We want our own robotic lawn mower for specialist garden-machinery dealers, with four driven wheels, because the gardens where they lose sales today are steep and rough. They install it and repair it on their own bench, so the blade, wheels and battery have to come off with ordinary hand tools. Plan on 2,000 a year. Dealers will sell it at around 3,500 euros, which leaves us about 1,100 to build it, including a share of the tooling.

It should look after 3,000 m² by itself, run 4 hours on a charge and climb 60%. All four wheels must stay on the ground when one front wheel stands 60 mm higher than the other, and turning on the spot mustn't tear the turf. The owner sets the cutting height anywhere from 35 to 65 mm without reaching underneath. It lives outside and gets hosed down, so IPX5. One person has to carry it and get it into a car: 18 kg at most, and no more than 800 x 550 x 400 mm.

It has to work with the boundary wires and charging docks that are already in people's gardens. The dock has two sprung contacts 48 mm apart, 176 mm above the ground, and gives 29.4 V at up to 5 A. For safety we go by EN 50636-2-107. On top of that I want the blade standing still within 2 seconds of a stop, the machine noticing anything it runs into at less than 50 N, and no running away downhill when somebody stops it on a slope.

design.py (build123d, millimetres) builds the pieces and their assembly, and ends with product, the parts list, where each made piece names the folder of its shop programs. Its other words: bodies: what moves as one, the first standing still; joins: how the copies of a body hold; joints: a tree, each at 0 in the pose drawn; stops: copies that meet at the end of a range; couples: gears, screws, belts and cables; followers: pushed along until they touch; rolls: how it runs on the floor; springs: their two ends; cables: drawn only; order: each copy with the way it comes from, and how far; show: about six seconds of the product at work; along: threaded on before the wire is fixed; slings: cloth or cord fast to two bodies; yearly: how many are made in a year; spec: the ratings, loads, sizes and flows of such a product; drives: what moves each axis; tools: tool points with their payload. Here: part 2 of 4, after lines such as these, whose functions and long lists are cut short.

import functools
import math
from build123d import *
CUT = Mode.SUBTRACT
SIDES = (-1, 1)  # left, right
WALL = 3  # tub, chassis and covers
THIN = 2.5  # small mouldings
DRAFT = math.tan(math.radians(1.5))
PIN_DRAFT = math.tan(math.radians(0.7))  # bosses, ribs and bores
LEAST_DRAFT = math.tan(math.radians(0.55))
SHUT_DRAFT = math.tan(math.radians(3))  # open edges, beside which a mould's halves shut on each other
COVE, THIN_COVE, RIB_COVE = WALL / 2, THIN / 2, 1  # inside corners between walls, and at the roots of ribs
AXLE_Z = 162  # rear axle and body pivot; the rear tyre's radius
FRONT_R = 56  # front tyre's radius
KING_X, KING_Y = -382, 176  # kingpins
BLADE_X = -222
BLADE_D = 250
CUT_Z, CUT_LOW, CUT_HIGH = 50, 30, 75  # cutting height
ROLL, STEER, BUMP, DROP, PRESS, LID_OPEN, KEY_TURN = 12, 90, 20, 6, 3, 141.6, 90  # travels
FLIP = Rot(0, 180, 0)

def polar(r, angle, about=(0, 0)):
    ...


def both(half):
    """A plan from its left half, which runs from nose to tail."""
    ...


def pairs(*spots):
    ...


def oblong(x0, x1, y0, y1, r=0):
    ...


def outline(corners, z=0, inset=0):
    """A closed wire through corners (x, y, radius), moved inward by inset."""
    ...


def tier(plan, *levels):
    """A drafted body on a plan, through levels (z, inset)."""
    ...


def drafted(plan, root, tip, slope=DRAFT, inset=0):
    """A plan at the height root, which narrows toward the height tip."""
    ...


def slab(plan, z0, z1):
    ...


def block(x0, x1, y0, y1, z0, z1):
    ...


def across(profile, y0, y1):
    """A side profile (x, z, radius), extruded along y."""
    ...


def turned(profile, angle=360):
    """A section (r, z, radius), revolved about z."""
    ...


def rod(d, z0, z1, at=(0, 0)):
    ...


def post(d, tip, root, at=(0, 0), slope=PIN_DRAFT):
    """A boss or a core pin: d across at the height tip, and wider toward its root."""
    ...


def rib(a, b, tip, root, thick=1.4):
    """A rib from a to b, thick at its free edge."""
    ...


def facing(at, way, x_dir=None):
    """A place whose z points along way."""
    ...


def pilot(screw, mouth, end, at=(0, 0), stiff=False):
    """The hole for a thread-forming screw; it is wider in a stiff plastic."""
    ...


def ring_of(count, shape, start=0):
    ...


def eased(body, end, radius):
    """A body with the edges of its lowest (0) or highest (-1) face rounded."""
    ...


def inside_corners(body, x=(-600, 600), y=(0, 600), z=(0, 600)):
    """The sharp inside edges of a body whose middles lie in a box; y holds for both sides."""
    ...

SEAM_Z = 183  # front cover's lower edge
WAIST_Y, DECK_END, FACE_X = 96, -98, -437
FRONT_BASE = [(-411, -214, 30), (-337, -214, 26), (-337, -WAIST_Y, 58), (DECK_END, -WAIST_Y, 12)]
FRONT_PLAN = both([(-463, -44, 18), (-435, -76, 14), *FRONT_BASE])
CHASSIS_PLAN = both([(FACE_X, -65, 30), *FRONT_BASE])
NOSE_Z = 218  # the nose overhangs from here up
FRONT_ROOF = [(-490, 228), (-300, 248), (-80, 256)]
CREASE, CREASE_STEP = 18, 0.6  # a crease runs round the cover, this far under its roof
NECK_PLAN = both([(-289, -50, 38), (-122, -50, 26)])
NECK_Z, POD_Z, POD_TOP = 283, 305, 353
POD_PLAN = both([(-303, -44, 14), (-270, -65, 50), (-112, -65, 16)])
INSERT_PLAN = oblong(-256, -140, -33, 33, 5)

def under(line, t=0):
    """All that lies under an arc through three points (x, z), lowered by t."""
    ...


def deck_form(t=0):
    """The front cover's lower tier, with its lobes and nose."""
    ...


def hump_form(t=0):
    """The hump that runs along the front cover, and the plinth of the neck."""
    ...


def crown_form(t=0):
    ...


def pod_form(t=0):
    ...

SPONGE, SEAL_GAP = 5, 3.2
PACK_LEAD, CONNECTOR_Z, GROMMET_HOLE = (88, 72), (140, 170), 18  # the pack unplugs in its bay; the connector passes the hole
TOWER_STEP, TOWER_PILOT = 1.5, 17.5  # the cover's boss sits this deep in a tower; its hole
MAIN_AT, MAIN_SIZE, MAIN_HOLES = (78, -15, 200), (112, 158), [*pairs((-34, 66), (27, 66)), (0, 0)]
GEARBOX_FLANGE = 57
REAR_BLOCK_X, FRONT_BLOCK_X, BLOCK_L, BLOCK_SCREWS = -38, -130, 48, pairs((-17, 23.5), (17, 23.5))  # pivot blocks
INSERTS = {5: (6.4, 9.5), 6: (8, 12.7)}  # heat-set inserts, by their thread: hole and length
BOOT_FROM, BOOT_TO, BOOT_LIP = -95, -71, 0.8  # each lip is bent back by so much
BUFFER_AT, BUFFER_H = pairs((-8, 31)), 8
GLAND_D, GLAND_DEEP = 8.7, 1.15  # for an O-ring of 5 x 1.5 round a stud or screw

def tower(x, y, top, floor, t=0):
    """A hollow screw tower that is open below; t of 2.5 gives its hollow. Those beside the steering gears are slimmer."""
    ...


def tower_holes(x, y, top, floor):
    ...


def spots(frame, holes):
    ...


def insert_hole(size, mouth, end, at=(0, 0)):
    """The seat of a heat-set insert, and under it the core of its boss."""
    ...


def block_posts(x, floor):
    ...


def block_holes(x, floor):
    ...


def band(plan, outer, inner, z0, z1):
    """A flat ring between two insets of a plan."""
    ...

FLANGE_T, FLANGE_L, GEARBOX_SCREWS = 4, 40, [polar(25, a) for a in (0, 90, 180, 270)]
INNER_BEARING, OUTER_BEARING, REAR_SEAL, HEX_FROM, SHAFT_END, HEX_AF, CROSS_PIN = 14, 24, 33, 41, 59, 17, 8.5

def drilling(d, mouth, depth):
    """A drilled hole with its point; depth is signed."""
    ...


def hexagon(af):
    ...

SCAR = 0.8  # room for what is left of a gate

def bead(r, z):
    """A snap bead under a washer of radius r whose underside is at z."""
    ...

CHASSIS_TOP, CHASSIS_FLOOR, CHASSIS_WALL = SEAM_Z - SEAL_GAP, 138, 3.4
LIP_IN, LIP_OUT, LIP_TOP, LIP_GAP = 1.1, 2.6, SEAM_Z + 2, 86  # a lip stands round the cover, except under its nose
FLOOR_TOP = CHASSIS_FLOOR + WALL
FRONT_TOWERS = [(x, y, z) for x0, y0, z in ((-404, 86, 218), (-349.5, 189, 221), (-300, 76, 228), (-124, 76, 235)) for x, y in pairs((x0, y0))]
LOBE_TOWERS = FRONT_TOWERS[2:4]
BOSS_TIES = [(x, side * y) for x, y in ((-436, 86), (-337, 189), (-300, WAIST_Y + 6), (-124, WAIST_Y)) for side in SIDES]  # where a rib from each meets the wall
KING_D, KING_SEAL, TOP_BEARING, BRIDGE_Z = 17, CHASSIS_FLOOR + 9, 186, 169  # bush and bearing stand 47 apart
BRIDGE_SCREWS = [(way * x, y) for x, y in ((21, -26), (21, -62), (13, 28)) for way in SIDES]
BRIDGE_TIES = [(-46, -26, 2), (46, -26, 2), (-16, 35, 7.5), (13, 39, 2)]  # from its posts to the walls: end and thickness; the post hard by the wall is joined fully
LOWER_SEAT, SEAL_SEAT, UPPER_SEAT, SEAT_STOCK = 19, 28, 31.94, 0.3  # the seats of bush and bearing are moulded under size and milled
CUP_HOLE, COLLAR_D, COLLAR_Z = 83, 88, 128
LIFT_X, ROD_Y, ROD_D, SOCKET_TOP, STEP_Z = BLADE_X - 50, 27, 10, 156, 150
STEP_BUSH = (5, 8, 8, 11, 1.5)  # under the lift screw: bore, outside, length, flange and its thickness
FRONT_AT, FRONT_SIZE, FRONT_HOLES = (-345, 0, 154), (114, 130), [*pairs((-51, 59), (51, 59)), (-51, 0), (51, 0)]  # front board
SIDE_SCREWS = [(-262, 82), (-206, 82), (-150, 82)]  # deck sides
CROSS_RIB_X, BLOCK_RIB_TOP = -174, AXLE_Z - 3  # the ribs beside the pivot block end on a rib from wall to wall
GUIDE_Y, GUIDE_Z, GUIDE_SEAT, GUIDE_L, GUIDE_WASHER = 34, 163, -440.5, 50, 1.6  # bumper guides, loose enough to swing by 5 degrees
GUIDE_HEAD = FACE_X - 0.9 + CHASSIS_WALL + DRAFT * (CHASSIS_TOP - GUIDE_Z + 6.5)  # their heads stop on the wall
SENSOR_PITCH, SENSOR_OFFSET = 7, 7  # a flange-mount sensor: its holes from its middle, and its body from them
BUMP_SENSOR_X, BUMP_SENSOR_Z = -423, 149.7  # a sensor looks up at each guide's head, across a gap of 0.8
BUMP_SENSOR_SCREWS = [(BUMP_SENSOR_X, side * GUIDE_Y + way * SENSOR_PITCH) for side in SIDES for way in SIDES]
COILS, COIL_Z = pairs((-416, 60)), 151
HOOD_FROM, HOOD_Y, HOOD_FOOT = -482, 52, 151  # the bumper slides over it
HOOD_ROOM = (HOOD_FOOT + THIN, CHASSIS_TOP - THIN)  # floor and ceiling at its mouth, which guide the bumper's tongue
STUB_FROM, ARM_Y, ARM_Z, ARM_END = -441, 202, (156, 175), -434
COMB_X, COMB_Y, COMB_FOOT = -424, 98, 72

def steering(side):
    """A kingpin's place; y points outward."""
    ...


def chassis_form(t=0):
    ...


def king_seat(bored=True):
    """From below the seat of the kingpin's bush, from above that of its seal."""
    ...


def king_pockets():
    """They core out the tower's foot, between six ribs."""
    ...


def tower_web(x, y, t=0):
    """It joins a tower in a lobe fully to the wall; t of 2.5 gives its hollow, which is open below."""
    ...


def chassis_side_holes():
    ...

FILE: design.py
def make_chassis(bored=True):
    top, floor = CHASSIS_TOP, FLOOR_TOP - 1
    towers = [(tower(*t, CHASSIS_FLOOR + 1), tower_web(*t[:2]) if t in LOBE_TOWERS else rib(t[:2], tie, top - 2, floor, 2)) for t, tie in zip(FRONT_TOWERS, BOSS_TIES)]
    at = lambda x, y, side: (KING_X + x, side * (KING_Y + y))
    posts = [(post(8.4, BRIDGE_Z, floor, at(*s, side)), rib(at(*s, side), at(*end, side), BRIDGE_Z - 3, floor, thick))
             for s, (*end, thick) in zip(BRIDGE_SCREWS[:2] + BRIDGE_SCREWS[4:], BRIDGE_TIES) for side in SIDES]
    room = chassis_form(1)
    tied = lambda bosses: [b for boss, tie in bosses for b in (boss, tie & room)]
    with BuildPart() as chassis:
        add(chassis_form())
        add(drafted(oblong(HOOD_FROM, FACE_X + 2, -HOOD_Y, HOOD_Y), top, HOOD_FOOT, PIN_DRAFT))  # ribbed hood over the bumper's springs
        fillet(chassis.edges(Select.NEW), THIN_COVE)
        add([rib((x, -HOOD_Y - 2), (x, HOOD_Y + 2), HOOD_FOOT + 1, top, 2) for x in range(HOOD_FROM + 4, FACE_X - 4, 8)])
        add([rib((x, -HOOD_Y - 1), (x, HOOD_Y + 1), top + 3, top - 1, 2.4) for x in range(HOOD_FROM + 4, FACE_X - 4, 8)])
        add(drafted(CHASSIS_PLAN, top, top - WALL, inset=-LIP_OUT))
        lip = drafted(CHASSIS_PLAN, top, LIP_TOP, inset=-LIP_OUT) - drafted(CHASSIS_PLAN, LIP_TOP + 1, top - 1, inset=-LIP_IN - 0.1)
        add(lip - drafted(oblong(HOOD_FROM, KING_X, -LIP_GAP, LIP_GAP), top - 1, LIP_TOP + 1, -DRAFT))
        add(Plane.YZ * drafted(oblong(2.8 - HOOD_Y, HOOD_Y - 2.8, *HOOD_ROOM, 2), HOOD_FROM, FACE_X + 1, LEAST_DRAFT) - chassis_form(), mode=CUT)
        fillet(inside_corners(chassis.part, x=(FACE_X - 2, FACE_X + 1), y=(0, HOOD_Y - 2), z=HOOD_ROOM), RIB_COVE)
        for side in SIDES:  # ribbed sockets of the bumper's arms
            y, end = side * ARM_Y, ARM_END + BUMP
            add([drafted(oblong(STUB_FROM, end + 2.6, y - 6.3, y + 6.3), top, ARM_Z[0] - 3, PIN_DRAFT), rib((end + 1, y + side * 4.6), (-398, y + side * 4.6), ARM_Z[0] - 2, top, 2.4),
                 *[rib((x, y - 8.4), (x, y + 8.4), ARM_Z[0] - 2, top, 2.6) for x in (STUB_FROM + 3, STUB_FROM + 11, STUB_FROM + 19)]])
            add(eased(drafted(oblong(STUB_FROM - 2, end, y - 3.5, y + 3.5, COVE), ARM_Z[1] + 2, ARM_Z[0] - 4, -PIN_DRAFT), -1, RIB_COVE) - chassis_form(), mode=CUT)
        add([facing((GUIDE_SEAT, y, GUIDE_Z), (-1, 0, 0)) * post(15.5, 0, -4.5) for y in (-GUIDE_Y, GUIDE_Y)] + [facing((BOOT_FROM, 0, AXLE_Z), (1, 0, 0)) * post(32, 0, -4)])
        add(chassis_form(WALL), mode=CUT)
        add([rib((COMB_X, -COMB_Y), (COMB_X, COMB_Y), COMB_FOOT + 24, floor, 2.2)] + [rib((COMB_X - 3, y), (COMB_X + 9, y), COMB_FOOT, floor, 2) for y in range(-COMB_Y, COMB_Y + 1, 28)])  # front comb
        fillet(inside_corners(chassis.part, z=(COMB_FOOT, floor)), THIN_COVE)
        add([steering(side) * turned([(0, floor), (19.2, floor), (19, KING_SEAL), (17.4, KING_SEAL + 1.5), (17.2, KING_SEAL + 7.5), (0, KING_SEAL + 7.5)]) for side in SIDES]
            + [post(COLLAR_D, COLLAR_Z, floor, (BLADE_X, 0)), *[post(16, SOCKET_TOP, floor, s) for s in pairs((LIFT_X, ROD_Y))]])
        fillet(chassis.edges(Select.NEW), COVE)
        add([*tied(towers[:2] + towers[4:]), *tied(posts[:4])])
        fillet(chassis.edges(Select.NEW), RIB_COVE)
        add(block_posts(FRONT_BLOCK_X, floor) + [rib((CROSS_RIB_X, y), (-100, y), BLOCK_RIB_TOP, floor, 1.8) for _, y in BLOCK_SCREWS[:2]]
            + [rib((CROSS_RIB_X, -WAIST_Y), (CROSS_RIB_X, WAIST_Y), BLOCK_RIB_TOP, floor, 1.8) & room])
        fillet(chassis.edges(Select.NEW), THIN_COVE)
        add(tied(towers[2:4]))
        fillet([e for e in chassis.edges(Select.NEW) if e.center().Z < top - WALL], RIB_COVE)
        add(tied(posts[4:]))
        add([steering(side) * b for side in SIDES for x, y in BRIDGE_SCREWS[2:4] for b in (post(8.4, BRIDGE_Z, floor, (x, y)), rib((x, -29), (x, y + 3), BRIDGE_Z - 6, floor))])
        add(post(13.5, STEP_Z - STEP_BUSH[4], floor, (LIFT_X, 0)))
        add([rib((-310, y), (-100, y), FLOOR_TOP + 8, floor, 1.8) for y in (-64, 64)])
        add([post(6, z, floor, s) for z, places in ((FRONT_AT[2], spots(FRONT_AT, FRONT_HOLES)), (COIL_Z, COILS), (BUMP_SENSOR_Z, BUMP_SENSOR_SCREWS)) for s in places])
        add([post(8.4, CHASSIS_FLOOR + 17, floor, s) for s in pairs(*SIDE_SCREWS)])
        add([*[steering(side) * h for side in SIDES for h in (king_seat(bored), *king_pockets())], post(CUP_HOLE, COLLAR_Z - 1, FLOOR_TOP + 1, (BLADE_X, 0)), *[h for t in FRONT_TOWERS for h in tower_holes(*t, CHASSIS_FLOOR)],
             *[tower_web(x, y, THIN) for x, y, _ in LOBE_TOWERS]], mode=CUT)
        add([rod(STEP_BUSH[1], STEP_Z, FLOOR_TOP, (LIFT_X, 0)), *[h for s in pairs((LIFT_X, ROD_Y)) for h in (rod(ROD_D + 0.05, SOCKET_TOP, FLOOR_TOP + 1, s), rod(5.4, 137, 143, s))],
             *[steering(side) * pilot(4.2, BRIDGE_Z, FLOOR_TOP, s) for side in SIDES for s in BRIDGE_SCREWS], *block_holes(FRONT_BLOCK_X, FLOOR_TOP),
             *[pilot(2.9, FRONT_AT[2] + 1, FLOOR_TOP, s) for s in spots(FRONT_AT, FRONT_HOLES) + COILS + BUMP_SENSOR_SCREWS], *[pilot(4.2, CHASSIS_FLOOR, CHASSIS_FLOOR + 14.5, s) for s in pairs(*SIDE_SCREWS)]], mode=CUT)
        add([h for holes in chassis_side_holes().values() for h in holes], mode=CUT)
    return chassis.part


def make_front_gasket():
    with BuildPart() as gasket:
        add(band(CHASSIS_PLAN, -1, 4, 0, SPONGE))
    return gasket.part


NECK_SCREWS, POD_SCREWS, NECK_DECK = pairs((-262, 38), (-142, 38)), pairs((-240, 56), (-132, 56)), POD_Z + THIN
BADGE_PLAN, BADGE_AT = both([(-33, -27, 16), (-4, -38, 40), (33, -33, 18)]), Pos(-356, 0, 263.3) * Rot(0, -5.5, 0)
BADGE_DIMPLE = 0.6  # in the cover, for the scar of the badge's sprue
LABEL_PLAN, LABEL_DEEP = oblong(-451, -433, -22, 22, 3), 0.5  # a shallow field on the nose


def face_wall():
    """The wall under the nose, which carries on the chassis's front wall."""
    return drafted(oblong(FACE_X, FACE_X + WALL, -300, 300), SEAM_Z - 5, 250, -0.009)


def nose_form():
    """What is cut away under the nose."""
    return block(-500, FACE_X + 1, -290, 290, SEAM_Z - 4, NOSE_Z) - face_wall()


def plinth_window():
    return drafted(both([(-285.5, -33, 22), (-236, -33, 4), (-236, -28, 3), (-132, -28, 12)]), NECK_Z - 4, NECK_Z + 1, -DRAFT)


@functools.cache
def cover_room(t):
    return deck_form(t).fuse(hump_form(t)).solid()


def make_front_cover():
    with BuildPart() as cover:
        add([deck_form(), hump_form()])
        fillet(inside_corners(cover.part), COVE)
        add(drafted(FRONT_PLAN, SEAM_Z, 275, inset=-CREASE_STEP) & under(FRONT_ROOF, CREASE))
        add(nose_form(), mode=CUT)
        add(cover_room(WALL) - face_wall(), mode=CUT)
        fillet(inside_corners(cover.part, x=(FACE_X - 1, FACE_X + WALL + 1), z=(NOSE_Z + 1, 250)), COVE)
        add([post(8.6, z, 275, (x, y)) & deck_form(WALL / 2) for x, y, z in FRONT_TOWERS])
        add([rib((x, y), tie, z + 4, 255, 1.2) & deck_form(WALL / 2) for (x, y, z), tie in zip(FRONT_TOWERS, BOSS_TIES)])
        add(drafted(LABEL_PLAN, 228, 240, -DRAFT) - under(FRONT_ROOF, LABEL_DEEP), mode=CUT)
        add([plinth_window(), BADGE_AT * drafted(BADGE_PLAN, 0, 5, -0.2, -0.3), BADGE_AT * post(6, -BADGE_DIMPLE, 1, slope=0.2), *[rod(3.9, NECK_Z - 4, NECK_Z + 1, s) for s in NECK_SCREWS],
             *[pilot(4.2, z, z + TOWER_PILOT, (x, y)) for x, y, z in FRONT_TOWERS]], mode=CUT)
    return cover.part


def make_badge():
    with BuildPart() as badge:
        add(drafted(BADGE_PLAN, 0, 3.6, 0.15))
        fillet(badge.faces().sort_by(Axis.Z)[-1].edges(), 1.2)
        add(drafted(BADGE_PLAN, 2.2, 4, -0.6, 6) - drafted(BADGE_PLAN, 2.2, 4, 0.6, 10), mode=CUT)
    return badge.part


GASKET, SQUEEZE = 3, 1.1  # closed-cell EPDM sponge, soft enough for the neck's thin walls
NECK_RIBS, NECK_FOOT = 6, NECK_Z + GASKET - SQUEEZE  # its bosses set the gasket's squeeze


def make_neck_gasket():
    with BuildPart() as gasket:
        add(band(NECK_PLAN, -0.6, 3.2, 0, GASKET))
    return gasket.part


NECK_WINDOW = both([(-285.5, -24, 20), (-238, -24, 8)])  # for the lift motor
POD_CORD, KERB_INSET, KERB_Z = 2, 4.95, NECK_DECK + 2.5  # an O-ring round the kerb seals the pod
NECK_GATE = (POD_PLAN[2][0] - WALL - 0.4, 20)  # the pod has a pocket for its scar, under the O-ring
NAV_AT, NAV_SCREWS = (-178, 0), [(-178, -22), (-178, 22)]


def make_neck():
    pitch = (POD_Z - NECK_FOOT) / NECK_RIBS
    ribs = [(NECK_FOOT + pitch * (k + f), inset) for k in range(NECK_RIBS) for f, inset in ((0, 0), (0.35, -1.3), (0.65, -1.3))]
    with BuildPart() as neck:
        add(tier(NECK_PLAN, *ribs, (POD_Z, 0)))
        sag = [(0, POD_Z - 0.6), (62, POD_Z), (62, 320), (-62, 320), (-62, POD_Z)]  # draft for the slides
        add(drafted(POD_PLAN, POD_Z - 1, NECK_DECK, inset=WALL + 0.4) & Plane.YZ * slab(sag, -320, -100))  # closes the pod from below
        add(eased(drafted(NECK_PLAN, NECK_Z - 1, POD_Z, PIN_DRAFT, 2), -1, THIN_COVE), mode=CUT)
        add([post(7.4, NECK_Z, POD_Z + 1, s) for s in NECK_SCREWS] + [post(6, POD_Z - 7, POD_Z + 1, s) for s in NAV_SCREWS])
        add(drafted(POD_PLAN, NECK_DECK - 1, KERB_Z, PIN_DRAFT, KERB_INSET) - drafted(POD_PLAN, KERB_Z + 1, NECK_DECK - 1, inset=KERB_INSET + 1.6))
        add([post(7.6, KERB_Z, NECK_DECK - 1, s) for s in POD_SCREWS])
        add([drafted(NECK_WINDOW, POD_Z - 1, NECK_DECK + 1, -DRAFT), *[pilot(3.5, NECK_Z, POD_Z, s) for s in NECK_SCREWS], *[rod(3.9, POD_Z - 0.5, KERB_Z, s) for s in POD_SCREWS], *[pilot(2.9, POD_Z - 8, NECK_DECK, s) for s in NAV_SCREWS]], mode=CUT)
    return neck.part


INSERT_Z = POD_TOP - 0.6
INSERT_SPRUE = (-184, 0)  # the pod has a dimple for its scar
POD_RIBS, POD_RIB_Z, POD_RIB_HIGH = range(-246, -141, 8), (328, 347), 0.7  # on both flanks of the crown


def make_pod():
    with BuildPart() as pod:
        add(pod_form())
        fillet(inside_corners(pod.part), COVE)
        add(Compound([drafted(oblong(x - 2.4, x + 2.4, -62, 62), *POD_RIB_Z, 2 * DRAFT) for x in POD_RIBS]) & crown_form(-POD_RIB_HIGH))
        add(pod_form(WALL), mode=CUT)
        add([post(7.4, KERB_Z, POD_TOP, s) & pod_form(WALL / 2) for s in POD_SCREWS])
        add([drafted(INSERT_PLAN, INSERT_Z, POD_TOP + 1, -DRAFT, -0.2), rod(6, INSERT_Z - 0.4, INSERT_Z, INSERT_SPRUE), Pos(*NECK_GATE) * drafted(oblong(-2, SCAR, -4, 4, 1), POD_Z - 1, NECK_DECK - 0.1),
             *[pilot(3.5, KERB_Z, KERB_Z + (20 if s[0] < -200 else 24), s) for s in POD_SCREWS]], mode=CUT)
    return pod.part


def make_pod_insert():
    x0, x1, pads = INSERT_PLAN[0][0], INSERT_PLAN[1][0], 4
    long = (x1 - x0) / pads
    with BuildPart() as insert:
        with BuildSketch(Plane.XZ):
            with BuildLine():
                for k in range(pads):
                    ThreePointArc((x0 + k * long, 2.2), (x0 + (k + 0.5) * long, 4.4), (x0 + (k + 1) * long, 2.2))
                Polyline((x1, 2.2), (x1, 0), (x0, 0), (x0, 2.2))
            make_face()
        extrude(amount=40, both=True)
        add(drafted(INSERT_PLAN, 0, 5, 0.15), mode=Mode.INTERSECT)
    return insert.part


# A deck side is the grille over the blade's path, with the guard and its comb.
GRILLE_R, GRILLE_TOP, GRILLE_FOOT, SLOT_FOOT = 165, 204, 135, 181
GUARD_PLAN = [(-326, 100), (-166, 100), (-166, 150, 30), (-179, 214, 8), (-303, 214, 8), (-306, 190, 5), (-326, 182, 6)]
GUARD_TOP, GUARD_FOOT, GUARD_OPEN, COMB_GAPS = 151, 60, 190, (-271, -236, -201)
SIDE_GAP = 0.9  # from the cover's outline, at the grille's foot; it leans away from there
SIDE_WALL_Y, SIDE_FRONT = WAIST_Y + SIDE_GAP, FRONT_BASE[2][0] + SIDE_GAP


def side_form(t=0):
    shoulder = [(174.5 - t, 172 - t), (172.1 - t, 174.8 - t)] if t else [(174, 174, 5)]  # round outside, and filled in by a bevel inside
    dome = Pos(BLADE_X, 0) * turned([(0, GRILLE_FOOT - t), (180 - t, GRILLE_FOOT - t), (179 - t, 153 - t / 2), *shoulder, (GRILLE_R + 2 - t, 177 - t), (GRILLE_R - t, GRILLE_TOP - t, 5 - t), (0, GRILLE_TOP - t)])
    guard = drafted(GUARD_PLAN, GUARD_FOOT - t, GUARD_TOP - t, inset=t)
    return dome.fuse(guard.fillet(4.5 - t, [e for e in guard.faces().sort_by(Axis.Z)[-1].edges() if e.center().Y > 110]))


def side_trims():
    """What is cut off a deck side from above: the room of cover and chassis, and its rear end."""
    plan = [(-440, -230), (-40, -230), (-40, 230), (DECK_END, 230), (DECK_END, SIDE_WALL_Y), (SIDE_FRONT, SIDE_WALL_Y, FRONT_BASE[2][2] - SIDE_GAP), (SIDE_FRONT, 230), (-440, 230)]
    return drafted(plan, GRILLE_FOOT - 1, 210, -SHUT_DRAFT)


def side_unders():
    """What is cut off from below: all but the skirt and its returns, and the comb's gaps."""
    gaps = [across([(x - 15, 55), (x + 15, 55), (x + 13, 92, 13), (x - 13, 92, 13)], 200, 220) for x in COMB_GAPS]
    return [drafted(oblong(-400, -20, 0, GUARD_OPEN), GRILLE_FOOT, 50, -SHUT_DRAFT), *gaps]


def side_vents():
    """Slots round the grille's rim, holes in its top and in the guard's."""
    out = []
    for k in range(-13, 13):
        angle = 90 + (k + 0.5) * 3.9
        if polar(GRILLE_R - 6, angle)[1] > 112 and polar(GRILLE_R, angle, (BLADE_X, 0))[0] > -322:
            out.append(Pos(BLADE_X, 0) * Rot(0, 0, angle) * drafted(oblong(GRILLE_R - 5, GRILLE_R + 5, -2.9, 2.9), SLOT_FOOT, GRILLE_TOP + 1, -0.017))
        for row, r in enumerate(range(GRILLE_R - 11, 104, -8)):
            x, y = polar(r, angle + row % 2 * 1.95, (BLADE_X, 0))
            if y > 107 and math.hypot(min(x + 279, 0), min(y - 154, 0)) < 47:
                out.append(rod(round(r / 29, 1), GRILLE_TOP - WALL - 0.5, GRILLE_TOP + 1, (x, y)))
    for row, y in enumerate(range(205, 160, -7)):
        for x in range(-298 + row % 2 * 4, -184, 9):
            if math.hypot(x - BLADE_X, y) > 184 and (y < 180 or x > -295):
                out.append(rod(5, GUARD_TOP - WALL - 0.5, GUARD_TOP + 1, (x, y)))
    return out


@functools.cache
def make_right_deck_side():
    with BuildPart() as side:
        add(side_form() - side_form(WALL))
        wall = Plane.YZ.offset(-280) * slab([(SIDE_WALL_Y - 1, GRILLE_FOOT), (SIDE_WALL_Y + 2.6, GRILLE_FOOT), (SIDE_WALL_Y + 2.6 + SHUT_DRAFT * (GRILLE_TOP - GRILLE_FOOT), GRILLE_TOP - 1), (SIDE_WALL_Y - 1, GRILLE_TOP - 1)], 0, 185)
        add(wall & side_form(1) & drafted(oblong(-279, -90, 90, 110), GRILLE_TOP, GRILLE_FOOT - 1, 0.017))
        add([side_trims(), *side_unders()], mode=CUT)
        add([drafted(oblong(x - 14, x + 14, y - 8, SIDE_WALL_Y + 2, 1), GRILLE_FOOT, CHASSIS_FLOOR) for x, y in SIDE_SCREWS])
        webs = [drafted(oblong(x + way * 11 - 1.1, x + way * 11 + 1.1, y - 7, SIDE_WALL_Y + 7.4), GRILLE_FOOT - 8, GRILLE_TOP - 2, -0.009) for x, y in SIDE_SCREWS for way in SIDES]
        add([web - Pos(0, 2, 2) * side_trims() for web in webs])  # they stiffen the tabs
        add([*side_vents(), *[rod(4.6, 130, 139, s) for s in SIDE_SCREWS]], mode=CUT)
    return side.part


def make_left_deck_side():
    with BuildPart() as side:
        add(mirror(make_right_deck_side(), Plane.XZ, mode=Mode.PRIVATE))
    return side.part


BUMPER_X, BUMPER_R, BUMPER_DEEP, BUMPER_Z = -518, 850, 28, (146, 203)  # it meets what is 150 high
BUMPER_BOSS = GUIDE_HEAD - GUIDE_L
# A tongue in the hood's mouth and the guides in the wall, 46 behind it, keep the bumper from tipping and leave it free to swing
TONGUE_Y, TONGUE_END, TONGUE_PLAY = 12, -461, 0.25
BUMPER_RIBS = (66, 115, 165)


def bumper_form(t=0, back=0):
    """The bar, swept about an upright axis; back carries it on past its open side."""
    z0, z1, rear = *BUMPER_Z, BUMPER_R - BUMPER_DEEP
    section = [(rear - back, z0 + t), (BUMPER_R - t - 2, z0 + 1.5 + t, 6 - t), (BUMPER_R - t, z1 - 3 - t, 8 - t), (rear - back, z1 - t)]
    bar = Pos(BUMPER_X + BUMPER_R, 0) * Rot(0, 0, 160) * turned(section, 40)
    ends = Plane.YZ * drafted(oblong(-ARM_Y - 2, ARM_Y + 2, 100, 250), -455, -530, DRAFT, t)
    solid = (bar & ends).solid()
    rims = [e for f in solid.faces() if abs(f.center().Y) > 195 for e in f.edges()]
    return solid.fillet(4 - t, [e for e in rims if math.hypot(e.center().X - BUMPER_X - BUMPER_R, e.center().Y) > rear + 3])


def make_bumper():
    back = Plane.YZ
    with BuildPart() as bumper:
        add(bumper_form() - bumper_form(THIN, 2))
        arms = [oblong(side * ARM_Y - 1.8, side * ARM_Y + 1.8, *ARM_Z) for side in SIDES]
        add([back * drafted(arm, -468, ARM_END, 0.009) for arm in arms] + [back * drafted(arm, -468, -500, -0.009) & bumper_form(1) for arm in arms])
        add([back * post(14.5, BUMPER_BOSS, -514, (y, GUIDE_Z)) for y in (-GUIDE_Y, GUIDE_Y)])
        fillet(bumper.edges(Select.NEW), THIN_COVE)
        add(Compound([back * rib((side * y, 140), (side * y, 205), -475, -520, 1) for y in BUMPER_RIBS for side in SIDES]) & bumper_form(1, -5))
        inset = TONGUE_PLAY + LEAST_DRAFT * (TONGUE_END + BUMP - HOOD_FROM)
        z0, z1 = HOOD_ROOM[0] + inset, HOOD_ROOM[1] - inset
        webs = [oblong(y - 0.7, y + 0.7, z0, z1) for y in (-TONGUE_Y, TONGUE_Y)] + [oblong(-TONGUE_Y, TONGUE_Y, GUIDE_Z + 1.8, GUIDE_Z + 3)]
        add([back * drafted(web, TONGUE_END, BUMPER_X + THIN, -LEAST_DRAFT) for web in webs])
        fillet(inside_corners(bumper.part, y=(0, TONGUE_Y + 4), z=(z0 + 1, z1 + 1)), RIB_COVE)
        rear, top = BUMPER_R - BUMPER_DEEP, BUMPER_Z[1]
        edge = Pos(BUMPER_X + BUMPER_R, 0) * Rot(0, 0, 160) * turned([(rear, top - 1), (rear + 4.5, top - 1), (rear + 2.5, top + 1.1), (rear, top + 1.2)], 40)
        add(edge & back * drafted(oblong(4 - ARM_Y, ARM_Y - 4, 100, 250), -455, -530))  # a bead along the top's rear edge
        add([back * h for y in (-GUIDE_Y, GUIDE_Y) for h in insert_hole(6, BUMPER_BOSS, -513, (y, GUIDE_Z))], mode=CUT)
    return bumper.part


# ---------------------------------------------------------------- steering and front wheels

MODULE, PINION_TEETH, GEAR_TEETH, BACKLASH = 1, 20, 50, 0.2
PINION_Y = -MODULE * (PINION_TEETH + GEAR_TEETH) / 2
BRIDGE_TOP, GEAR_Z, PEG_R, PEG_AT = BRIDGE_Z + WALL, 155.5, 18.5, 114
PINION_TOP = BRIDGE_TOP - 9  # the end of the motor shaft's flat
# The kingpin slides in its bush and in the gear's hub. When the mower is lifted, the wheel's 8 N pull it down, and its top leaves the lift sensor.
KING_FOOT, KING_TOP, KING_BORE, KING_FLATS, KING_SCREWS = 134, 214, 12, 15.2, [polar(14.5, a) for a in (45, 135, 225, 315)]
KING_SPIGOT, JOURNAL_D, FLATS_FROM, KING_STEP, HUB_D = 16, 15, GEAR_Z + 3.7, TOP_BEARING - 4, 20
READER_Z = TOP_BEARING + 8
HUB_TOP = READER_Z + 6
KING_CLIP, LIFT_SENSOR_Z = HUB_TOP + DROP, KING_TOP - DROP
READER_AT, READER_HOLES = Rot(0, 0, -50), [(-8, 19.6), (8, 19.6)]
LIFT_SENSOR_AT, SENSOR_HOLES = Rot(0, 0, 50) * Pos(0, 19.5) * Rot(0, 0, 180), [(-SENSOR_PITCH, 0), (SENSOR_PITCH, 0)]
READER_SCREWS, LIFT_SENSOR_SCREWS = ([tuple((frame * Pos(*s)).position)[:2] for s in holes] for frame, holes in ((READER_AT, READER_HOLES), (LIFT_SENSOR_AT, SENSOR_HOLES)))
KINGPIN = [(7.5, KING_FOOT - 2), (7.97, KING_FOOT - 1.5), (7.97, KING_FOOT), (18.5, KING_FOOT), (18.5, KING_FOOT + 3), (8.47, KING_FOOT + 3), (8.47, KING_STEP - 1), (7.45, KING_STEP),
           (7.45, KING_CLIP), (7.15, KING_CLIP), (7.15, KING_CLIP + 1.1), (7.45, KING_CLIP + 1.1), (7.45, KING_TOP - 0.5), (7, KING_TOP)]
SPUR_OFF, SPUR_SCREWS = 7, [polar(15.5, a, (0, -7)) for a in (30, 150, 270)]  # of the 37 mm gear motor


def countersunk(d, head, z, deep, at):
    return Pos(*at) * turned([(0, z), (head / 2, z), (d / 2, z - (head - d) / 2), (d / 2, z - deep), (0, z - deep)])


def make_kingpin():
    with BuildPart() as pin:
        add(turned([(KING_BORE / 2, KING_FOOT - 2), *KINGPIN, (KING_BORE / 2, KING_TOP)]))
        add([block(way * KING_FLATS / 2, way * 10, -10, 10, FLATS_FROM, KING_STEP) for way in SIDES], mode=CUT)
        add([countersunk(3.4, 6.8, KING_FOOT + 3, 3, s) for s in KING_SCREWS], mode=CUT)
    return pin.part


def teeth(count, z0, z1, start=0):
    """A spur wheel with involute teeth of 20 degrees."""
    pitch = MODULE * count / 2
    base, root, tip = pitch * math.cos(math.radians(20)), pitch - 1.25 * MODULE, pitch + MODULE
    involute = lambda r: math.tan(math.acos(min(base / r, 1))) - math.acos(min(base / r, 1))
    half = lambda r: math.degrees((math.pi * MODULE / 2 - BACKLASH / 2) / (2 * pitch) + involute(pitch) - involute(r))
    edges = []
    for k in range(count):
        at = lambda r, way, step=0: (*polar(r, start + (k + step) * 360 / count + way * half(r)), z0)
        edges += [Edge.make_three_point_arc(at(root, -1), at(pitch, -1), at(tip, -1)), Edge.make_line(at(tip, -1), at(tip, 1)),
                  Edge.make_three_point_arc(at(tip, 1), at(pitch, 1), at(root, 1)), Edge.make_line(at(root, 1), at(root, -1, 1))]
    return Solid.extrude(Face(Wire(edges)), (0, 0, z1 - z0))


HUB_SEAT = [(HUB_D / 2 - 0.5, HUB_TOP), (HUB_D / 2 + 0.02, HUB_TOP - 0.8), (HUB_D / 2 + 0.02, TOP_BEARING)]


def make_steering_gear(finished=True):
    """Its hub runs in the upper bearing and carries the angle ring; the kingpin's flats slide in it."""
    top, foot, r = GEAR_Z + 7, GEAR_Z + 7 - WALL, KING_D / 2 + 0.15
    seat = HUB_SEAT if finished else [(HUB_D / 2 + SEAT_STOCK, HUB_TOP), (HUB_D / 2 + SEAT_STOCK + 0.15, TOP_BEARING)]
    with BuildPart() as gear:
        add(teeth(GEAR_TEETH, GEAR_Z, top, -90 + 180 / GEAR_TEETH))
        add(eased(post(42, foot, GEAR_Z - 1), -1, COVE), mode=CUT)
        add([turned([(0, HUB_TOP), *seat, (11.4, TOP_BEARING), (11.7, top - 1), (0, top - 1)]), post(6, BRIDGE_Z - 1.5, top - 1, (0, PEG_R))])
        fillet(gear.edges(Select.NEW), RIB_COVE)
        add(post(2 * r, KING_STEP + 0.5, foot - 1, slope=LEAST_DRAFT) & drafted(oblong(-KING_FLATS / 2 - 0.1, KING_FLATS / 2 + 0.1, -10, 10), KING_STEP + 0.5, foot - 1, -LEAST_DRAFT), mode=CUT)
        add(rod(JOURNAL_D, KING_STEP, HUB_TOP) if finished else post(JOURNAL_D - 0.65, KING_STEP, HUB_TOP, slope=LEAST_DRAFT), mode=CUT)
    return gear.part


PINION_FACE, PINION_FOOT, PINION_HUB, PINION_SET_Z = PINION_TOP - 8, PINION_TOP - 14.5, 14, 152.6


def make_steering_pinion():
    with BuildPart() as pinion:
        add([teeth(PINION_TEETH, PINION_FACE, PINION_TOP, 90), rod(PINION_HUB, PINION_FOOT, PINION_FACE)])
        add([rod(6, PINION_FOOT, PINION_TOP), facing((0, 0, PINION_SET_Z), (0, 1, 0)) * rod(4, 0, 8)], mode=CUT)
    return pinion.part


def make_steering_bridge(bored=True):
    seat = UPPER_SEAT / 2 - (0 if bored else SEAT_STOCK)
    with BuildPart() as bridge:
        add(drafted([(-27, -68, 5), (27, -68, 5), (27, 2, 20), (17.5, 32, 4), (-17.5, 32, 4), (-27, 2, 20)], BRIDGE_Z, BRIDGE_TOP))
        add(post(37, READER_Z, BRIDGE_Z + 1))
        gusset = across([(17, BRIDGE_Z + 1), (28, BRIDGE_Z + 1), (28, BRIDGE_TOP + 2), (17, READER_Z - 2)], -2, 2) & rib((16, 0), (29, 0), READER_Z, BRIDGE_Z, 1.8)
        add([Rot(0, 0, angle) * gusset for angle in (-25, 90, 205)])
        fillet(inside_corners(bridge.part), RIB_COVE)
        add([*[post(6.4, READER_Z, BRIDGE_Z + 1, s) for s in READER_SCREWS], *[post(6.6, LIFT_SENSOR_Z, BRIDGE_Z + 1, s) for s in LIFT_SENSOR_SCREWS],
             *[post(6, BRIDGE_Z - 5, BRIDGE_Z + 1, polar(PEG_R, 90 + way * PEG_AT)) for way in SIDES]])
        add([turned([(0, 160), (15.2, 160), (14.8, TOP_BEARING), (seat, TOP_BEARING), (seat, READER_Z - (16.5 - seat)), (16.5, READER_Z), (0, READER_Z)]), rod(12.3, 168, 173, (0, PINION_Y)),
             *[rod(4.6, 168, 173, s) for s in BRIDGE_SCREWS], *[rod(3.4, 168, 173, (x, y + PINION_Y)) for x, y in SPUR_SCREWS],
             *[h for z, screws in ((READER_Z, READER_SCREWS), (LIFT_SENSOR_Z, LIFT_SENSOR_SCREWS)) for s in screws for h in (pilot(2.9, z, z - 10, s, stiff=True), post(2.9, z - 10, BRIDGE_Z - 0.5, s, LEAST_DRAFT))]], mode=CUT)
    return bridge.part


# The carrier and its wheel: z runs outward from the kingpin, y up from the wheel's axis.
CARRIER_BACK, CARRIER_FACE, HUB_MOTOR_Z = -50, -33, 5
CARRIER_PAD = KING_FOOT - FRONT_R
CARRIER_PLAN = [(-27, -27, 9), (27, -27, 9), (27, 50, 30), (21, CARRIER_PAD - 0.6, 4), (-21, CARRIER_PAD - 0.6, 4), (-27, 50, 30)]
CARRIER_SCREWS, HUB_MOTOR_SCREWS = [(-20.5, -20.5), (20.5, -20.5), (-20.5, 44), (20.5, 44)], [polar(16, a) for a in (45, 135, 225, 315)]
CARRIER_DRAIN = (0, -23)  # the motor is sealed in itself, and a bung shuts the kingpin
KING_ON_CARRIER = Pos(0, CARRIER_PAD) * Rot(-90, 0, 0)


def carrier_form(t=0):
    tray = drafted(CARRIER_PLAN, CARRIER_BACK - t, CARRIER_FACE - t, 0.02, t)
    box = drafted(oblong(-19.5, 19.5, 60, CARRIER_PAD - 1 - 0.7 * t, 3), CARRIER_BACK + 4, 20 - t, 0.012, t)  # under the kingpin
    return tray.fuse(post(48 - 2 * t, HUB_MOTOR_Z + THIN - t, CARRIER_FACE - 5, slope=0.02), box)


def king_socket():
    """The pilot of the kingpin's spigot, with its lead-in."""
    return KING_ON_CARRIER * turned([(0, -7), (KING_SPIGOT / 2, -7), (KING_SPIGOT / 2 + 0.13, -0.6), (KING_SPIGOT / 2 + 0.7, 0), (0, 0)])


def make_carrier(machined=True):
    with BuildPart() as carrier:
        add(carrier_form())
        add(KING_ON_CARRIER * drafted(oblong(-16, 16, -16, 16, 5), -3, 0))
        add(carrier_form(THIN), mode=CUT)
        lands = [oblong(math.copysign(17.5, x), math.copysign(32, x), y + 3, y - 3 if y > 0 else -32, 2.5) for x, y in CARRIER_SCREWS]
        add([drafted(land, CARRIER_BACK, CARRIER_FACE - 1, -0.03) & carrier_form(1) for land in lands])
        add([post(22.1, HUB_MOTOR_Z, 9, slope=0.04), *[post(3.4, HUB_MOTOR_Z, 9, s, 0.04) for s in HUB_MOTOR_SCREWS], king_socket()], mode=CUT)
        if machined:
            add([KING_ON_CARRIER * rod(3, 0, -7, s) for s in KING_SCREWS] + [Pos(*s) * h for s in CARRIER_SCREWS for h in (rod(3, CARRIER_BACK, CARRIER_BACK + 8), drilling(2.5, CARRIER_BACK, 11))], mode=CUT)
    return carrier.part


def make_carrier_cover():
    with BuildPart() as cover:
        add(drafted(CARRIER_PLAN, CARRIER_BACK, CARRIER_BACK - THIN, 0.1))
        add([rib((x, -12), (x, 34), CARRIER_BACK + 2, CARRIER_BACK - 1) for x in (-23.4, 23.4)])
        add([rod(3.4, CARRIER_BACK - 3, CARRIER_BACK, s) for s in [*CARRIER_SCREWS, CARRIER_DRAIN]], mode=CUT)
    return cover.part


DRUM_R, DRUM, WEB_Z, FRONT_KEYS, FRONT_WASHER, FRONT_STUDS = 43, (-28, 32), 22, 6, 26, 18
FRONT_CAP = (DRUM_R - 3.2, 41)  # its radius and its crown


def make_front_rim():
    r, (z0, z1) = DRUM_R, DRUM
    with BuildPart() as rim:
        add(turned([(0, 12), (8.3, 12), (8.5, WEB_Z - WALL, COVE), (r - 3.2, WEB_Z - WALL, COVE), (r - 2.3, z0 - 2), (r + 4, z0 - 2), (r + 3.95, z0), (r + 0.3, z0, THIN_COVE), (r - 0.4, z1), (r - 2.6, z1),
                    (r - 2.8, WEB_Z, THIN_COVE), (8.5, WEB_Z, COVE), (8.3, FRONT_WASHER), (0, FRONT_WASHER)]))
        add(ring_of(FRONT_KEYS, drafted(oblong(r - 1.5, r + 2, -1.5, 1.5), z0 - 1, z1 - 8, 0.011)))
        add(rod(10.03, 11, 27) - block(-6, 6, 4.02, 6, 10, 28), mode=CUT)
    return rim.part


def make_front_tyre():
    r, (z0, z1) = DRUM_R, DRUM
    mid, half = (z0 + z1) / 2, (z1 - z0) / 2
    wedge = slab([(46, -6.4), (51.6, -6.4), (FRONT_R + 0.5, -3.2), (FRONT_R + 0.5, 3.2), (51.6, 6.4), (46, 6.4)], z0, z1)  # flanks that leave the mould's segments
    stud = wedge & turned([(50, mid - 8.5), (FRONT_R, mid - 7), (FRONT_R, mid + 7), (50, mid + 8.5)])
    lug = lambda way: wedge & turned([(47, mid + way * (half - 2)), (47, mid + way * half), (53.5, mid + way * half, 3), (55.6, mid + way * 20), (55.8, mid + way * 11), (50, mid + way * 10)])
    with BuildPart() as tyre:
        add(turned([(r - 0.8, z0), (46.5, z0), (46.5, z0 + 1), (FRONT_R - 4, z0 + 1, 5), (FRONT_R - 4, z1 - 1, 5), (46.5, z1 - 1), (46.5, z1), (r - 1.5, z1)]))  # 2.5% under the rim
        add([*ring_of(FRONT_STUDS, stud, -90), *[s for way in SIDES for s in ring_of(FRONT_STUDS, lug(way), 180 / FRONT_STUDS - 90)]])
        add(ring_of(FRONT_KEYS, drafted(oblong(r - 3, r + 2.1, -1.6, 1.6), z0 - 1, z1 - 7.5, 0.011)), mode=CUT)
    return tyre.part


def make_front_cap():
    r, top = FRONT_CAP
    with BuildPart() as cap:
        add(turned([(0, top), (22, top, 45), (r - 0.2, top - 7, 4), (r, WEB_Z, THIN_COVE), (r - 2, WEB_Z), (r - 2.2, top - 8.4, 2), (21.6, top - 2), (14.8, top - 2), (14.4, FRONT_WASHER - 1.9), *bead(12.5, FRONT_WASHER)[::-1], (12.55, top - 2), (0, top - 2)]))
    return cap.part


# ---------------------------------------------------------------- cutter and lift

BLADE_T, BLADE_SCREWS, MOTOR_SCREWS = 2, [polar(16, a) for a in (0, 90, 180, 270)], [polar(29, a) for a in (45, 135, 225, 315)]
HUB_FOOT = CUT_Z + BLADE_T
CUP_Z, CUP_D, EAR_Z, GUIDE_LONG, NUT_L, NUT_TOP = HUB_FOOT + 26, 76, 205, 28, 14, 3
MOTOR_Z = CUP_Z + WALL
RING_D, RING_T, SHIELD_SCREWS = 69, 5, [polar(27, a) for a in (0, 90, 180, 270)]  # the motor's clamp ring, which also carries the shield
RING_Z = CUP_Z - RING_T
SHIELD_Z = RING_Z - WALL
LIFT_PLATE_Z, LIFT_PITCH = 258, 1.25
HOME_AT, HOME_TOP = (-250, -38), 221  # the reed sensor and the magnet's post
MAGNET_AT = (HOME_AT[0] + 6, HOME_AT[1])  # under one end of the reed
HOME_SCREWS = [(HOME_AT[0] + way * SENSOR_PITCH, HOME_AT[1] + SENSOR_OFFSET) for way in SIDES]
LIFT_MOTOR_AT = Pos(LIFT_X, 0, LIFT_PLATE_Z + WALL) * Rot(0, 0, 90) * FLIP
LIFT_MOTOR_SCREWS = [(LIFT_X - y, -x) for x, y in SPUR_SCREWS]
BLADE_EDGE, BEVEL = ((78, 25), (BLADE_D / 2, 4)), 22


def cup_form(t=0):
    return post(CUP_D - 2 * t, CUP_Z + t * 1.2, EAR_Z + t, (BLADE_X, 0))

def make_motor_cup(reamed=True):
    rods = pairs((LIFT_X, ROD_Y))
    with BuildPart() as cup:
        add(cup_form())
        add(drafted([(LIFT_X - 11, -38, 10), (-240, -46, 6), (BLADE_X - 8, -30), (BLADE_X - 8, 30), (-250, 38, 6), (LIFT_X - 11, 38, 10)], EAR_Z, EAR_Z - WALL))
        add([*[post(17, EAR_Z - GUIDE_LONG, EAR_Z - 1, s) for s in rods], post(16.4, EAR_Z - NUT_L, EAR_Z - 1, (LIFT_X, 0))])
        add([rib((x + 6, y * 0.88), (x + 20, y * 0.6), EAR_Z - (GUIDE_LONG if y else NUT_L) + 2, EAR_Z - 1, 2) for x, y in [*rods, (LIFT_X, 0)]])
        fillet(inside_corners(cup.part), RIB_COVE)
        add(post(9.5, HOME_TOP, EAR_Z - 1, MAGNET_AT))
        add([eased(cup_form(THIN), 0, THIN_COVE), rod(25.2, CUP_Z, MOTOR_Z + 1, (BLADE_X, 0)), *[rod(5.5, CUP_Z, MOTOR_Z + 1, s) for s in spots((BLADE_X, 0), MOTOR_SCREWS)],
             *[rod(12, EAR_Z - GUIDE_LONG, EAR_Z, s) if reamed else post(11, EAR_Z - GUIDE_LONG, EAR_Z, s) for s in [*rods, (LIFT_X, 0)]], rod(6.1, HOME_TOP, HOME_TOP - 3, MAGNET_AT), post(4.4, EAR_Z, HOME_TOP, MAGNET_AT),
             *[rod(GLAND_D, MOTOR_Z - GLAND_DEEP, MOTOR_Z + 1, s) for s in spots((BLADE_X, 0), MOTOR_SCREWS)]], mode=CUT)
    return cup.part


def make_motor_ring(tapped=True):
    """It spreads the load of the motor's four screws over the cup's floor."""
    with BuildPart() as ring:
        with BuildSketch():
            Circle(RING_D / 2)
            Circle(13, mode=CUT)
            with Locations(*MOTOR_SCREWS):
                Circle(2.7, mode=CUT)
            if tapped:
                with Locations(*SHIELD_SCREWS):
                    Circle(2, mode=CUT)
        extrude(amount=RING_T)
    return ring.part


LIP_R, LIP_Z = RING_D / 2 + 0.5, CUP_Z - 1.4
# The shield's skirt rises and falls with the blade and ends 3 under it. It is a comb in front and at the sides, and shut behind.
SKIRT_R, SKIRT_FOOT, SKIRT_GAP, SKIRT_GAPS = BLADE_D / 2 + 8, CUT_Z - 3, 11, range(60, 301, 8)


def shield_section(t=0):
    return [(0, RING_Z - t), (56, RING_Z - t, 20), (SKIRT_R - 0.8 - t, RING_Z - 3 - t, 7 - t), (SKIRT_R - t, SKIRT_FOOT)]


def skirt_gaps():
    gap = drafted(oblong(SKIRT_R - 8, SKIRT_R + 3, -SKIRT_GAP / 2, SKIRT_GAP / 2), SKIRT_FOOT - 1, RING_Z - 9, 2 * DRAFT)
    return [Rot(0, 0, angle) * gap for angle in SKIRT_GAPS]


def make_blade_shield():
    with BuildPart() as shield:
        add(turned([*shield_section(), *shield_section(WALL)[::-1]]))
        add(turned([(LIP_R + 0.2, RING_Z - 1), (LIP_R + 3, RING_Z - 1), (LIP_R + 2.8, LIP_Z), (LIP_R + 0.4, LIP_Z)]))  # presses the bellows' lip to the cup
        add([rod(26, SHIELD_Z, RING_Z), *[rod(10.6, SHIELD_Z, RING_Z, s) for s in MOTOR_SCREWS], *[rod(4.6, SHIELD_Z, RING_Z, s) for s in SHIELD_SCREWS], *skirt_gaps()], mode=CUT)
    return shield.part


def bellows_line(out):
    """The bellows' wall from the cup's foot to the chassis's collar, out from its inside."""
    r0, r1, z0, z1 = CUP_D / 2 - 0.1, COLLAR_D / 2 - 0.2, CUP_Z + 7, COLLAR_Z - 1
    folds = [((50.5 if k % 2 else 43) + out * 1.3, z0 + (z1 - z0) * k / 8) for k in range(1, 8)]
    return [(r0 + out, CUP_Z), (r0 + out, z0), *folds, (r1 + out, z1), (r1 + out, CHASSIS_FLOOR - 3)]


def make_bellows():
    with BuildPart() as bellows:
        add(turned([*bellows_line(0), *bellows_line(1.8)[::-1]]))
        add(turned(oblong(LIP_R, bellows_line(1.8)[0][0], LIP_Z, LIP_Z + 1.8)))  # clamped between cup and shield
    return bellows.part


GUIDE_ROD = [(4.5, FLOOR_TOP + 1), (4.98, FLOOR_TOP + 1.5), (4.98, LIFT_PLATE_Z - 0.5), (4.5, LIFT_PLATE_Z)]


def make_guide_rod():
    with BuildPart() as guide:
        add(turned([(0, FLOOR_TOP + 1), *GUIDE_ROD, (0, LIFT_PLATE_Z)]))
        add([h for z, way in ((FLOOR_TOP + 1, 1), (LIFT_PLATE_Z, -1)) for h in (rod(5, z, z + way * 11), drilling(4.2, z, way * 14))], mode=CUT)
    return guide.part


THRUST_T = 4  # the screw stands on a bronze bush, and a thrust washer under the plate holds it down
SCREW_HEAD, SCREW_TOP, LIFT_SET_Z = EAR_Z + NUT_TOP + CUT_HIGH - CUT_Z, LIFT_PLATE_Z - THRUST_T - 0.2, 246
LIFT_SCREW = [(2, STEP_Z - 8), (2.48, STEP_Z - 7.5), (2.48, STEP_Z), (3.3, STEP_Z), (4, STEP_Z + 0.7), (4, SCREW_HEAD - 3), (3.1, SCREW_HEAD - 3), (3.1, SCREW_HEAD), (9, SCREW_HEAD), (9, SCREW_TOP - 0.5), (8.5, SCREW_TOP)]


def make_lift_screw():
    with BuildPart() as screw:
        add(turned([(0, STEP_Z - 8), *LIFT_SCREW, (0, SCREW_TOP)]))
        add([drilling(6, SCREW_TOP, -14.6), facing((0, 0, LIFT_SET_Z), (-1, 0, 0)) * rod(4, 0, 10)], mode=CUT)
    return screw.part


LIFT_NUT = [(7, -2), (7.5, -1.7), (7.5, 0), (6.04, 0), (6.04, NUT_L), (5.75, NUT_L), (5.75, NUT_L + 1.1), (6.04, NUT_L + 1.1), (6.04, NUT_L + NUT_TOP - 0.6), (5.5, NUT_L + NUT_TOP)]  # flange below the cup, circlip above


def make_lift_nut():
    with BuildPart() as nut:
        add(turned([(4, -2), *LIFT_NUT, (4, NUT_L + NUT_TOP)]))
    return nut.part


def make_lift_plate(tapped=True):
    with BuildPart() as plate:
        with BuildSketch():
            with Locations((LIFT_X + 13, 0)):
                RectangleRounded(46, 76, 8)
            with Locations((LIFT_X, 0)):
                Circle(6.2, mode=CUT)
            with Locations(*pairs((LIFT_X, ROD_Y))):
                Circle(2.7, mode=CUT)
            with Locations(*LIFT_MOTOR_SCREWS):
                Circle(1.7, mode=CUT)
            if tapped:
                with Locations(*HOME_SCREWS):
                    Circle(1.5, mode=CUT)
        extrude(amount=WALL)
    return plate.part


HUB_SET_Z = 11
BLADE_HUB = [(7.5, -BLADE_T + 0.2), (7.95, -BLADE_T + 0.6), (7.95, 0), (21.5, 0), (22, 0.5), (22, 7), (12, 7), (12, 24.5), (11.5, 25)]


def make_blade_hub():
    with BuildPart() as hub:
        add(turned([(2.75, -BLADE_T + 0.2), *BLADE_HUB, (5, 25), (5, 4), (2.75, 4)]))
        add([*[rod(5, 0, 7, s) for s in BLADE_SCREWS], facing((0, 0, HUB_SET_Z), polar(1, 45) + (0,)) * rod(5, 0, 13)], mode=CUT)
    return hub.part


def blade_plan():
    (x0, y0), (x1, y1) = BLADE_EDGE
    arm = [(58, -15, 20), (x0, -y0), (x1 - 0.1, -y1), (x1 - 0.1, y1), (x0, y0), (58, 15, 20), (22, 22, 14)]
    return [(*polar(math.hypot(x, y), math.degrees(math.atan2(y, x)) + turn), *r) for turn in (0, 90, 180, 270) for x, y, *r in arm]


def blade_edges():
    """The eight cutting edges, with the metal on their left; each is drawn on past both its ends."""
    arm, plan = 7, blade_plan()
    ends = [(Vector(*plan[k * arm + i][:2]), Vector(*plan[k * arm + i + 1][:2])) for k in range(4) for i in (1, 3)]
    return [(a - (b - a).normalized() * 6, b + (b - a).normalized() * 6) for a, b in ends]


def make_blade(ground=True):
    with BuildPart() as blade:
        add(slab(blade_plan(), 0, BLADE_T))
        add([rod(16.1, 0, BLADE_T), *[rod(5.4, 0, BLADE_T, s) for s in BLADE_SCREWS]], mode=CUT)
        if ground:
            for a, b in blade_edges():
                wedge = slab([(0, 0.2), (6, 0.2 + 6 * math.tan(math.radians(BEVEL))), (-1, 3), (-1, 0.2)], 0, (b - a).length)
                add(Plane(a, x_dir=(b - a).normalized().rotate(Axis.Z, 90), z_dir=b - a) * wedge, mode=CUT)
    return blade.part


BOARD_T = 1.6


def board(size, holes):
    with BuildPart() as bare:
        with BuildSketch():
            RectangleRounded(*size, 3)
            with Locations(*holes):
                Circle(1.6, mode=CUT)
        extrude(amount=BOARD_T)
    return bare.part


# Where the plugs stand on the boards, in the mower's x and y
MAIN_PLUGS = {"pack": (72, 37), "charge": (127, -9), "left motor": (41, -46), "right motor": (41, 22), "loom": (70, 8), "screen": (72, -87), "stop": (28, -86), "rain": (128, -62), "key": (128, -24)}
FRONT_PLUGS = {"loom": (-319, 46), "blade": (-319.4, -56), "lift": (-295, 12), "navigation": (-294, 30), "home": (-294, -14),
               **{f"{hand} {name}": (x, side * y) for hand, side in (("left", -1), ("right", 1))
                  for name, x, y in (("hub", -362, 57), ("angle", -338, 58), ("steering", -386, 58), ("coil", -397, 47), ("bumper", -397, 22), ("lift sensor", -397, 35))}}


def make_main_board():
    return board(MAIN_SIZE, MAIN_HOLES)


def make_front_board():
    return board(FRONT_SIZE, FRONT_HOLES)


# ---------------------------------------------------------------- bought parts


def head(kind, d):
    """Across, high and rounding."""
    return {"ISO4762": (1.5 * d + 1, d, 0.1 * d), "ISO7380": (min(1.9 * d, 14), 0.55 * d, 0.4 * d), "TAPPING": (1.9 * d, 0.83 * d, 0.33 * d)}[kind]


def screw_size(name):
    kind, size = name.split()
    return kind, *map(float, size.lstrip("M").split("x"))


def screw(name):
    kind, d, long = screw_size(name)
    r = d / 2
    if kind == "ISO10642":
        section = [(0, 0), (1.12 * d, 0), (r, -0.62 * d), (r, -long), (0, -long)]
    elif kind == "ISO4026":
        section = [(0, 0), (r, 0), (r, 0.5 - long), (r - 0.5, -long), (0, -long)]
    else:
        wide, high, soft = head(kind, d)
        point = [(r, 0.8 * d - long), (0.1 * d, -long)] if kind == "TAPPING" else [(r, 0.4 - long), (r - 0.4, -long)]
        section = [(0, high), (wide / 2, high, soft), (wide / 2, 0), (r, 0), *point, (0, -long)]
    top = section[0][1]
    with BuildPart() as part:
        add(turned(section))
        add(slab(hexagon(0.5 * d), top - 0.35 * d, top), mode=CUT)
    return part.part


def sleeve(outer, inner, z0, z1):
    with BuildPart() as part:
        add(turned(oblong(inner / 2, outer / 2, z0, z1)) if inner else rod(outer, z0, z1))
    return part.part


def nut(d, af, high):
    with BuildPart() as part:
        add(slab(hexagon(af), 0, high))
        add(rod(d, 0, high), mode=CUT)
    return part.part


LUG_T, BARREL = 0.8, 1.9  # a ring terminal's tongue, and its barrel's axis over it
BEARINGS = {6804: (20, 32, 7)}


def bearing_ring(size, inner):
    bore, outside, wide = BEARINGS[size]
    split = bore + 0.32 * (outside - bore)
    return sleeve(split, bore, 0, wide) if inner else sleeve(outside, split + 0.4, 0, wide)


def bush(bore, outside, long, flange, thick):
    with BuildPart() as part:
        add(turned([(bore / 2, thick), (flange / 2, thick), (flange / 2, 0), (outside / 2, 0), (outside / 2, thick + 0.8 - long), (outside / 2 - 0.4, thick - long), (bore / 2, thick - long)]))
    return part.part


def circlip(groove, thick, wide, lug, gap):
    r = groove / 2
    with BuildPart() as part:
        with BuildSketch():
            with Locations((0, 0.2 * wide)):
                Circle(r + 0.8 * wide)
            with Locations((0, -0.6 * r)):
                Rectangle(gap + 2 * lug, r + lug, align=(Align.CENTER, Align.MAX))
            Circle(r + lug, mode=Mode.INTERSECT)
            Circle(r, mode=CUT)
            Rectangle(gap, r + 2 * lug, align=(Align.CENTER, Align.MAX), mode=CUT)
        extrude(amount=thick)
    return part.part


def o_ring(bore, cord):
    with BuildPart() as part:
        Torus((bore + cord) / 2, cord / 2)
    return part.part


def make_pod_o_ring():
    path = outline(POD_PLAN, NECK_DECK + POD_CORD / 2, KERB_INSET - POD_CORD / 2)
    with BuildPart() as ring:
        with BuildSketch(Plane(path @ 0, z_dir=path % 0)):
            Circle(POD_CORD / 2)
        sweep(path=path)
    return ring.part


def lip_seal(bore, outside):
    """7 wide; the air side is z = 0."""
    r, rim = bore / 2, outside / 2
    with BuildPart() as seal:
        add(turned([(rim - 0.5, 0), (rim, 0.7), (rim, 6.3), (rim - 0.5, 7), (rim - 1.6, 7), (rim - 1.9, 2), (r + 2.1, 2), (r + 2.5, 6.2), (r + 1.6, 6.7), (r, 5), (r + 1.4, 2), (r + 1.5, 0)]))
    return seal.part


def make_buffer():
    with BuildPart() as buffer:
        add(turned([(1.65, 0), (7.5, 0), (6.25, BUFFER_H), (3.4, BUFFER_H), (3.4, 2.2), (1.65, 2.2)]))
    return buffer.part


def make_grommet():
    r = GROMMET_HOLE / 2
    with BuildPart() as grommet:
        add(turned([(2.5, 2, 0.4), (r + 2, 2, 0.8), (r + 2, 0, 0.8), (r, 0), (r, -WALL), (r + 0.7, -WALL), (r - 0.4, -WALL - 2.5), (2.5, -WALL - 2.5, 0.4)]))
    return grommet.part


def heat_insert(size):
    """As it sits in its hole; its knurl is melted into the plastic."""
    hole, long = INSERTS[size]
    with BuildPart() as insert:
        add(post(hole, 0, -long, slope=-LEAST_DRAFT))
        add(rod(size, 0, -long), mode=CUT)
    return insert.part


def make_shield_screw():
    with BuildPart() as part:  # M4 x 8 with a captive washer of 12, whose underside is z = 0
        add([Pos(0, 0, 1) * screw("ISO7380 M4x8"), rod(12, 0, 1)])
    return part.part


def make_shoulder_screw():
    with BuildPart() as part:  # ISO 7379, 8 x 50, M6
        add(turned([(0, 5.5), (6.5, 5.5, 0.5), (6.5, 0), (3.99, 0), (3.99, -GUIDE_L), (3, -GUIDE_L), (3, -GUIDE_L - 11), (0, -GUIDE_L - 11)]))
        add(slab(hexagon(4), 2.5, 5.5), mode=CUT)
    return part.part


REAR_MOTOR_L, HUB_MOTOR_L, BLADE_MOTOR_L = 114, 47, 78
HUB_SHAFT, BLADE_SHAFT = FRONT_WASHER - HUB_MOTOR_Z - 0.5, MOTOR_Z - HUB_FOOT - 4  # from the face


def make_rear_motor():
    """Gearbox of size 42 and its motor; the face is z = 0 and the shaft points to +z."""
    with BuildPart() as motor:
        add(turned([(5.05, 2), (15.95, 2), (15.95, 0), (GEARBOX_FLANGE / 2, 0), (GEARBOX_FLANGE / 2, -7), (21, -7), (21, -56), (20.3, -56), (20.3, -58), (21, -58), (21, -REAR_MOTOR_L, 2), (0, -REAR_MOTOR_L), (0, -10), (5.05, -10)]))
        add([rod(4, 0, -7, s) for s in GEARBOX_SCREWS], mode=CUT)
    return motor.part


def make_rear_motor_shaft():
    with BuildPart() as shaft:
        add(turned([(0, -9.9), (4.99, -9.9), (4.99, 15.5), (4.5, 16), (0, 16)]))
        add(facing((0, 0, CROSS_PIN), (1, 0, 0)) * rod(4, -6, 6), mode=CUT)
    return shaft.part


def make_hub_motor():
    with BuildPart() as motor:
        add(turned([(5.05, 2.5), (11, 2.5), (11, 0), (20.5, 0), (20.5, -27), (20, -27), (20, -29), (20.5, -29), (20.5, -HUB_MOTOR_L, 2), (0, -HUB_MOTOR_L), (0, -10), (5.05, -10)]))
        add([rod(3, 0, -7, s) for s in HUB_MOTOR_SCREWS], mode=CUT)
    return motor.part


def flatted_shaft(long, flat_from, screw_deep):
    """A shaft of 10 with a flat toward +y, tapped M5."""
    with BuildPart() as shaft:
        add(turned([(0, -9.9), (4.99, -9.9), (4.99, long - 0.5), (4.5, long), (0, long)]))
        add([block(-6, 6, 4, 6, flat_from, long), rod(5, long, long - screw_deep)], mode=CUT)
    return shaft.part


def make_blade_motor():
    with BuildPart() as motor:
        add(turned([(5.05, 2.5), (12.5, 2.5), (12.5, 0), (21.2, 0), (21.2, -1.9), (24.5, -1.9), (24.5, 0), (34, 0), (34, -12), (28.5, -12), (28.5, -BLADE_MOTOR_L, 3), (0, -BLADE_MOTOR_L), (0, -10), (5.05, -10)]))
        add([rod(5, 0, -10, s) for s in MOTOR_SCREWS], mode=CUT)
    return motor.part


SPUR_END = 57.3
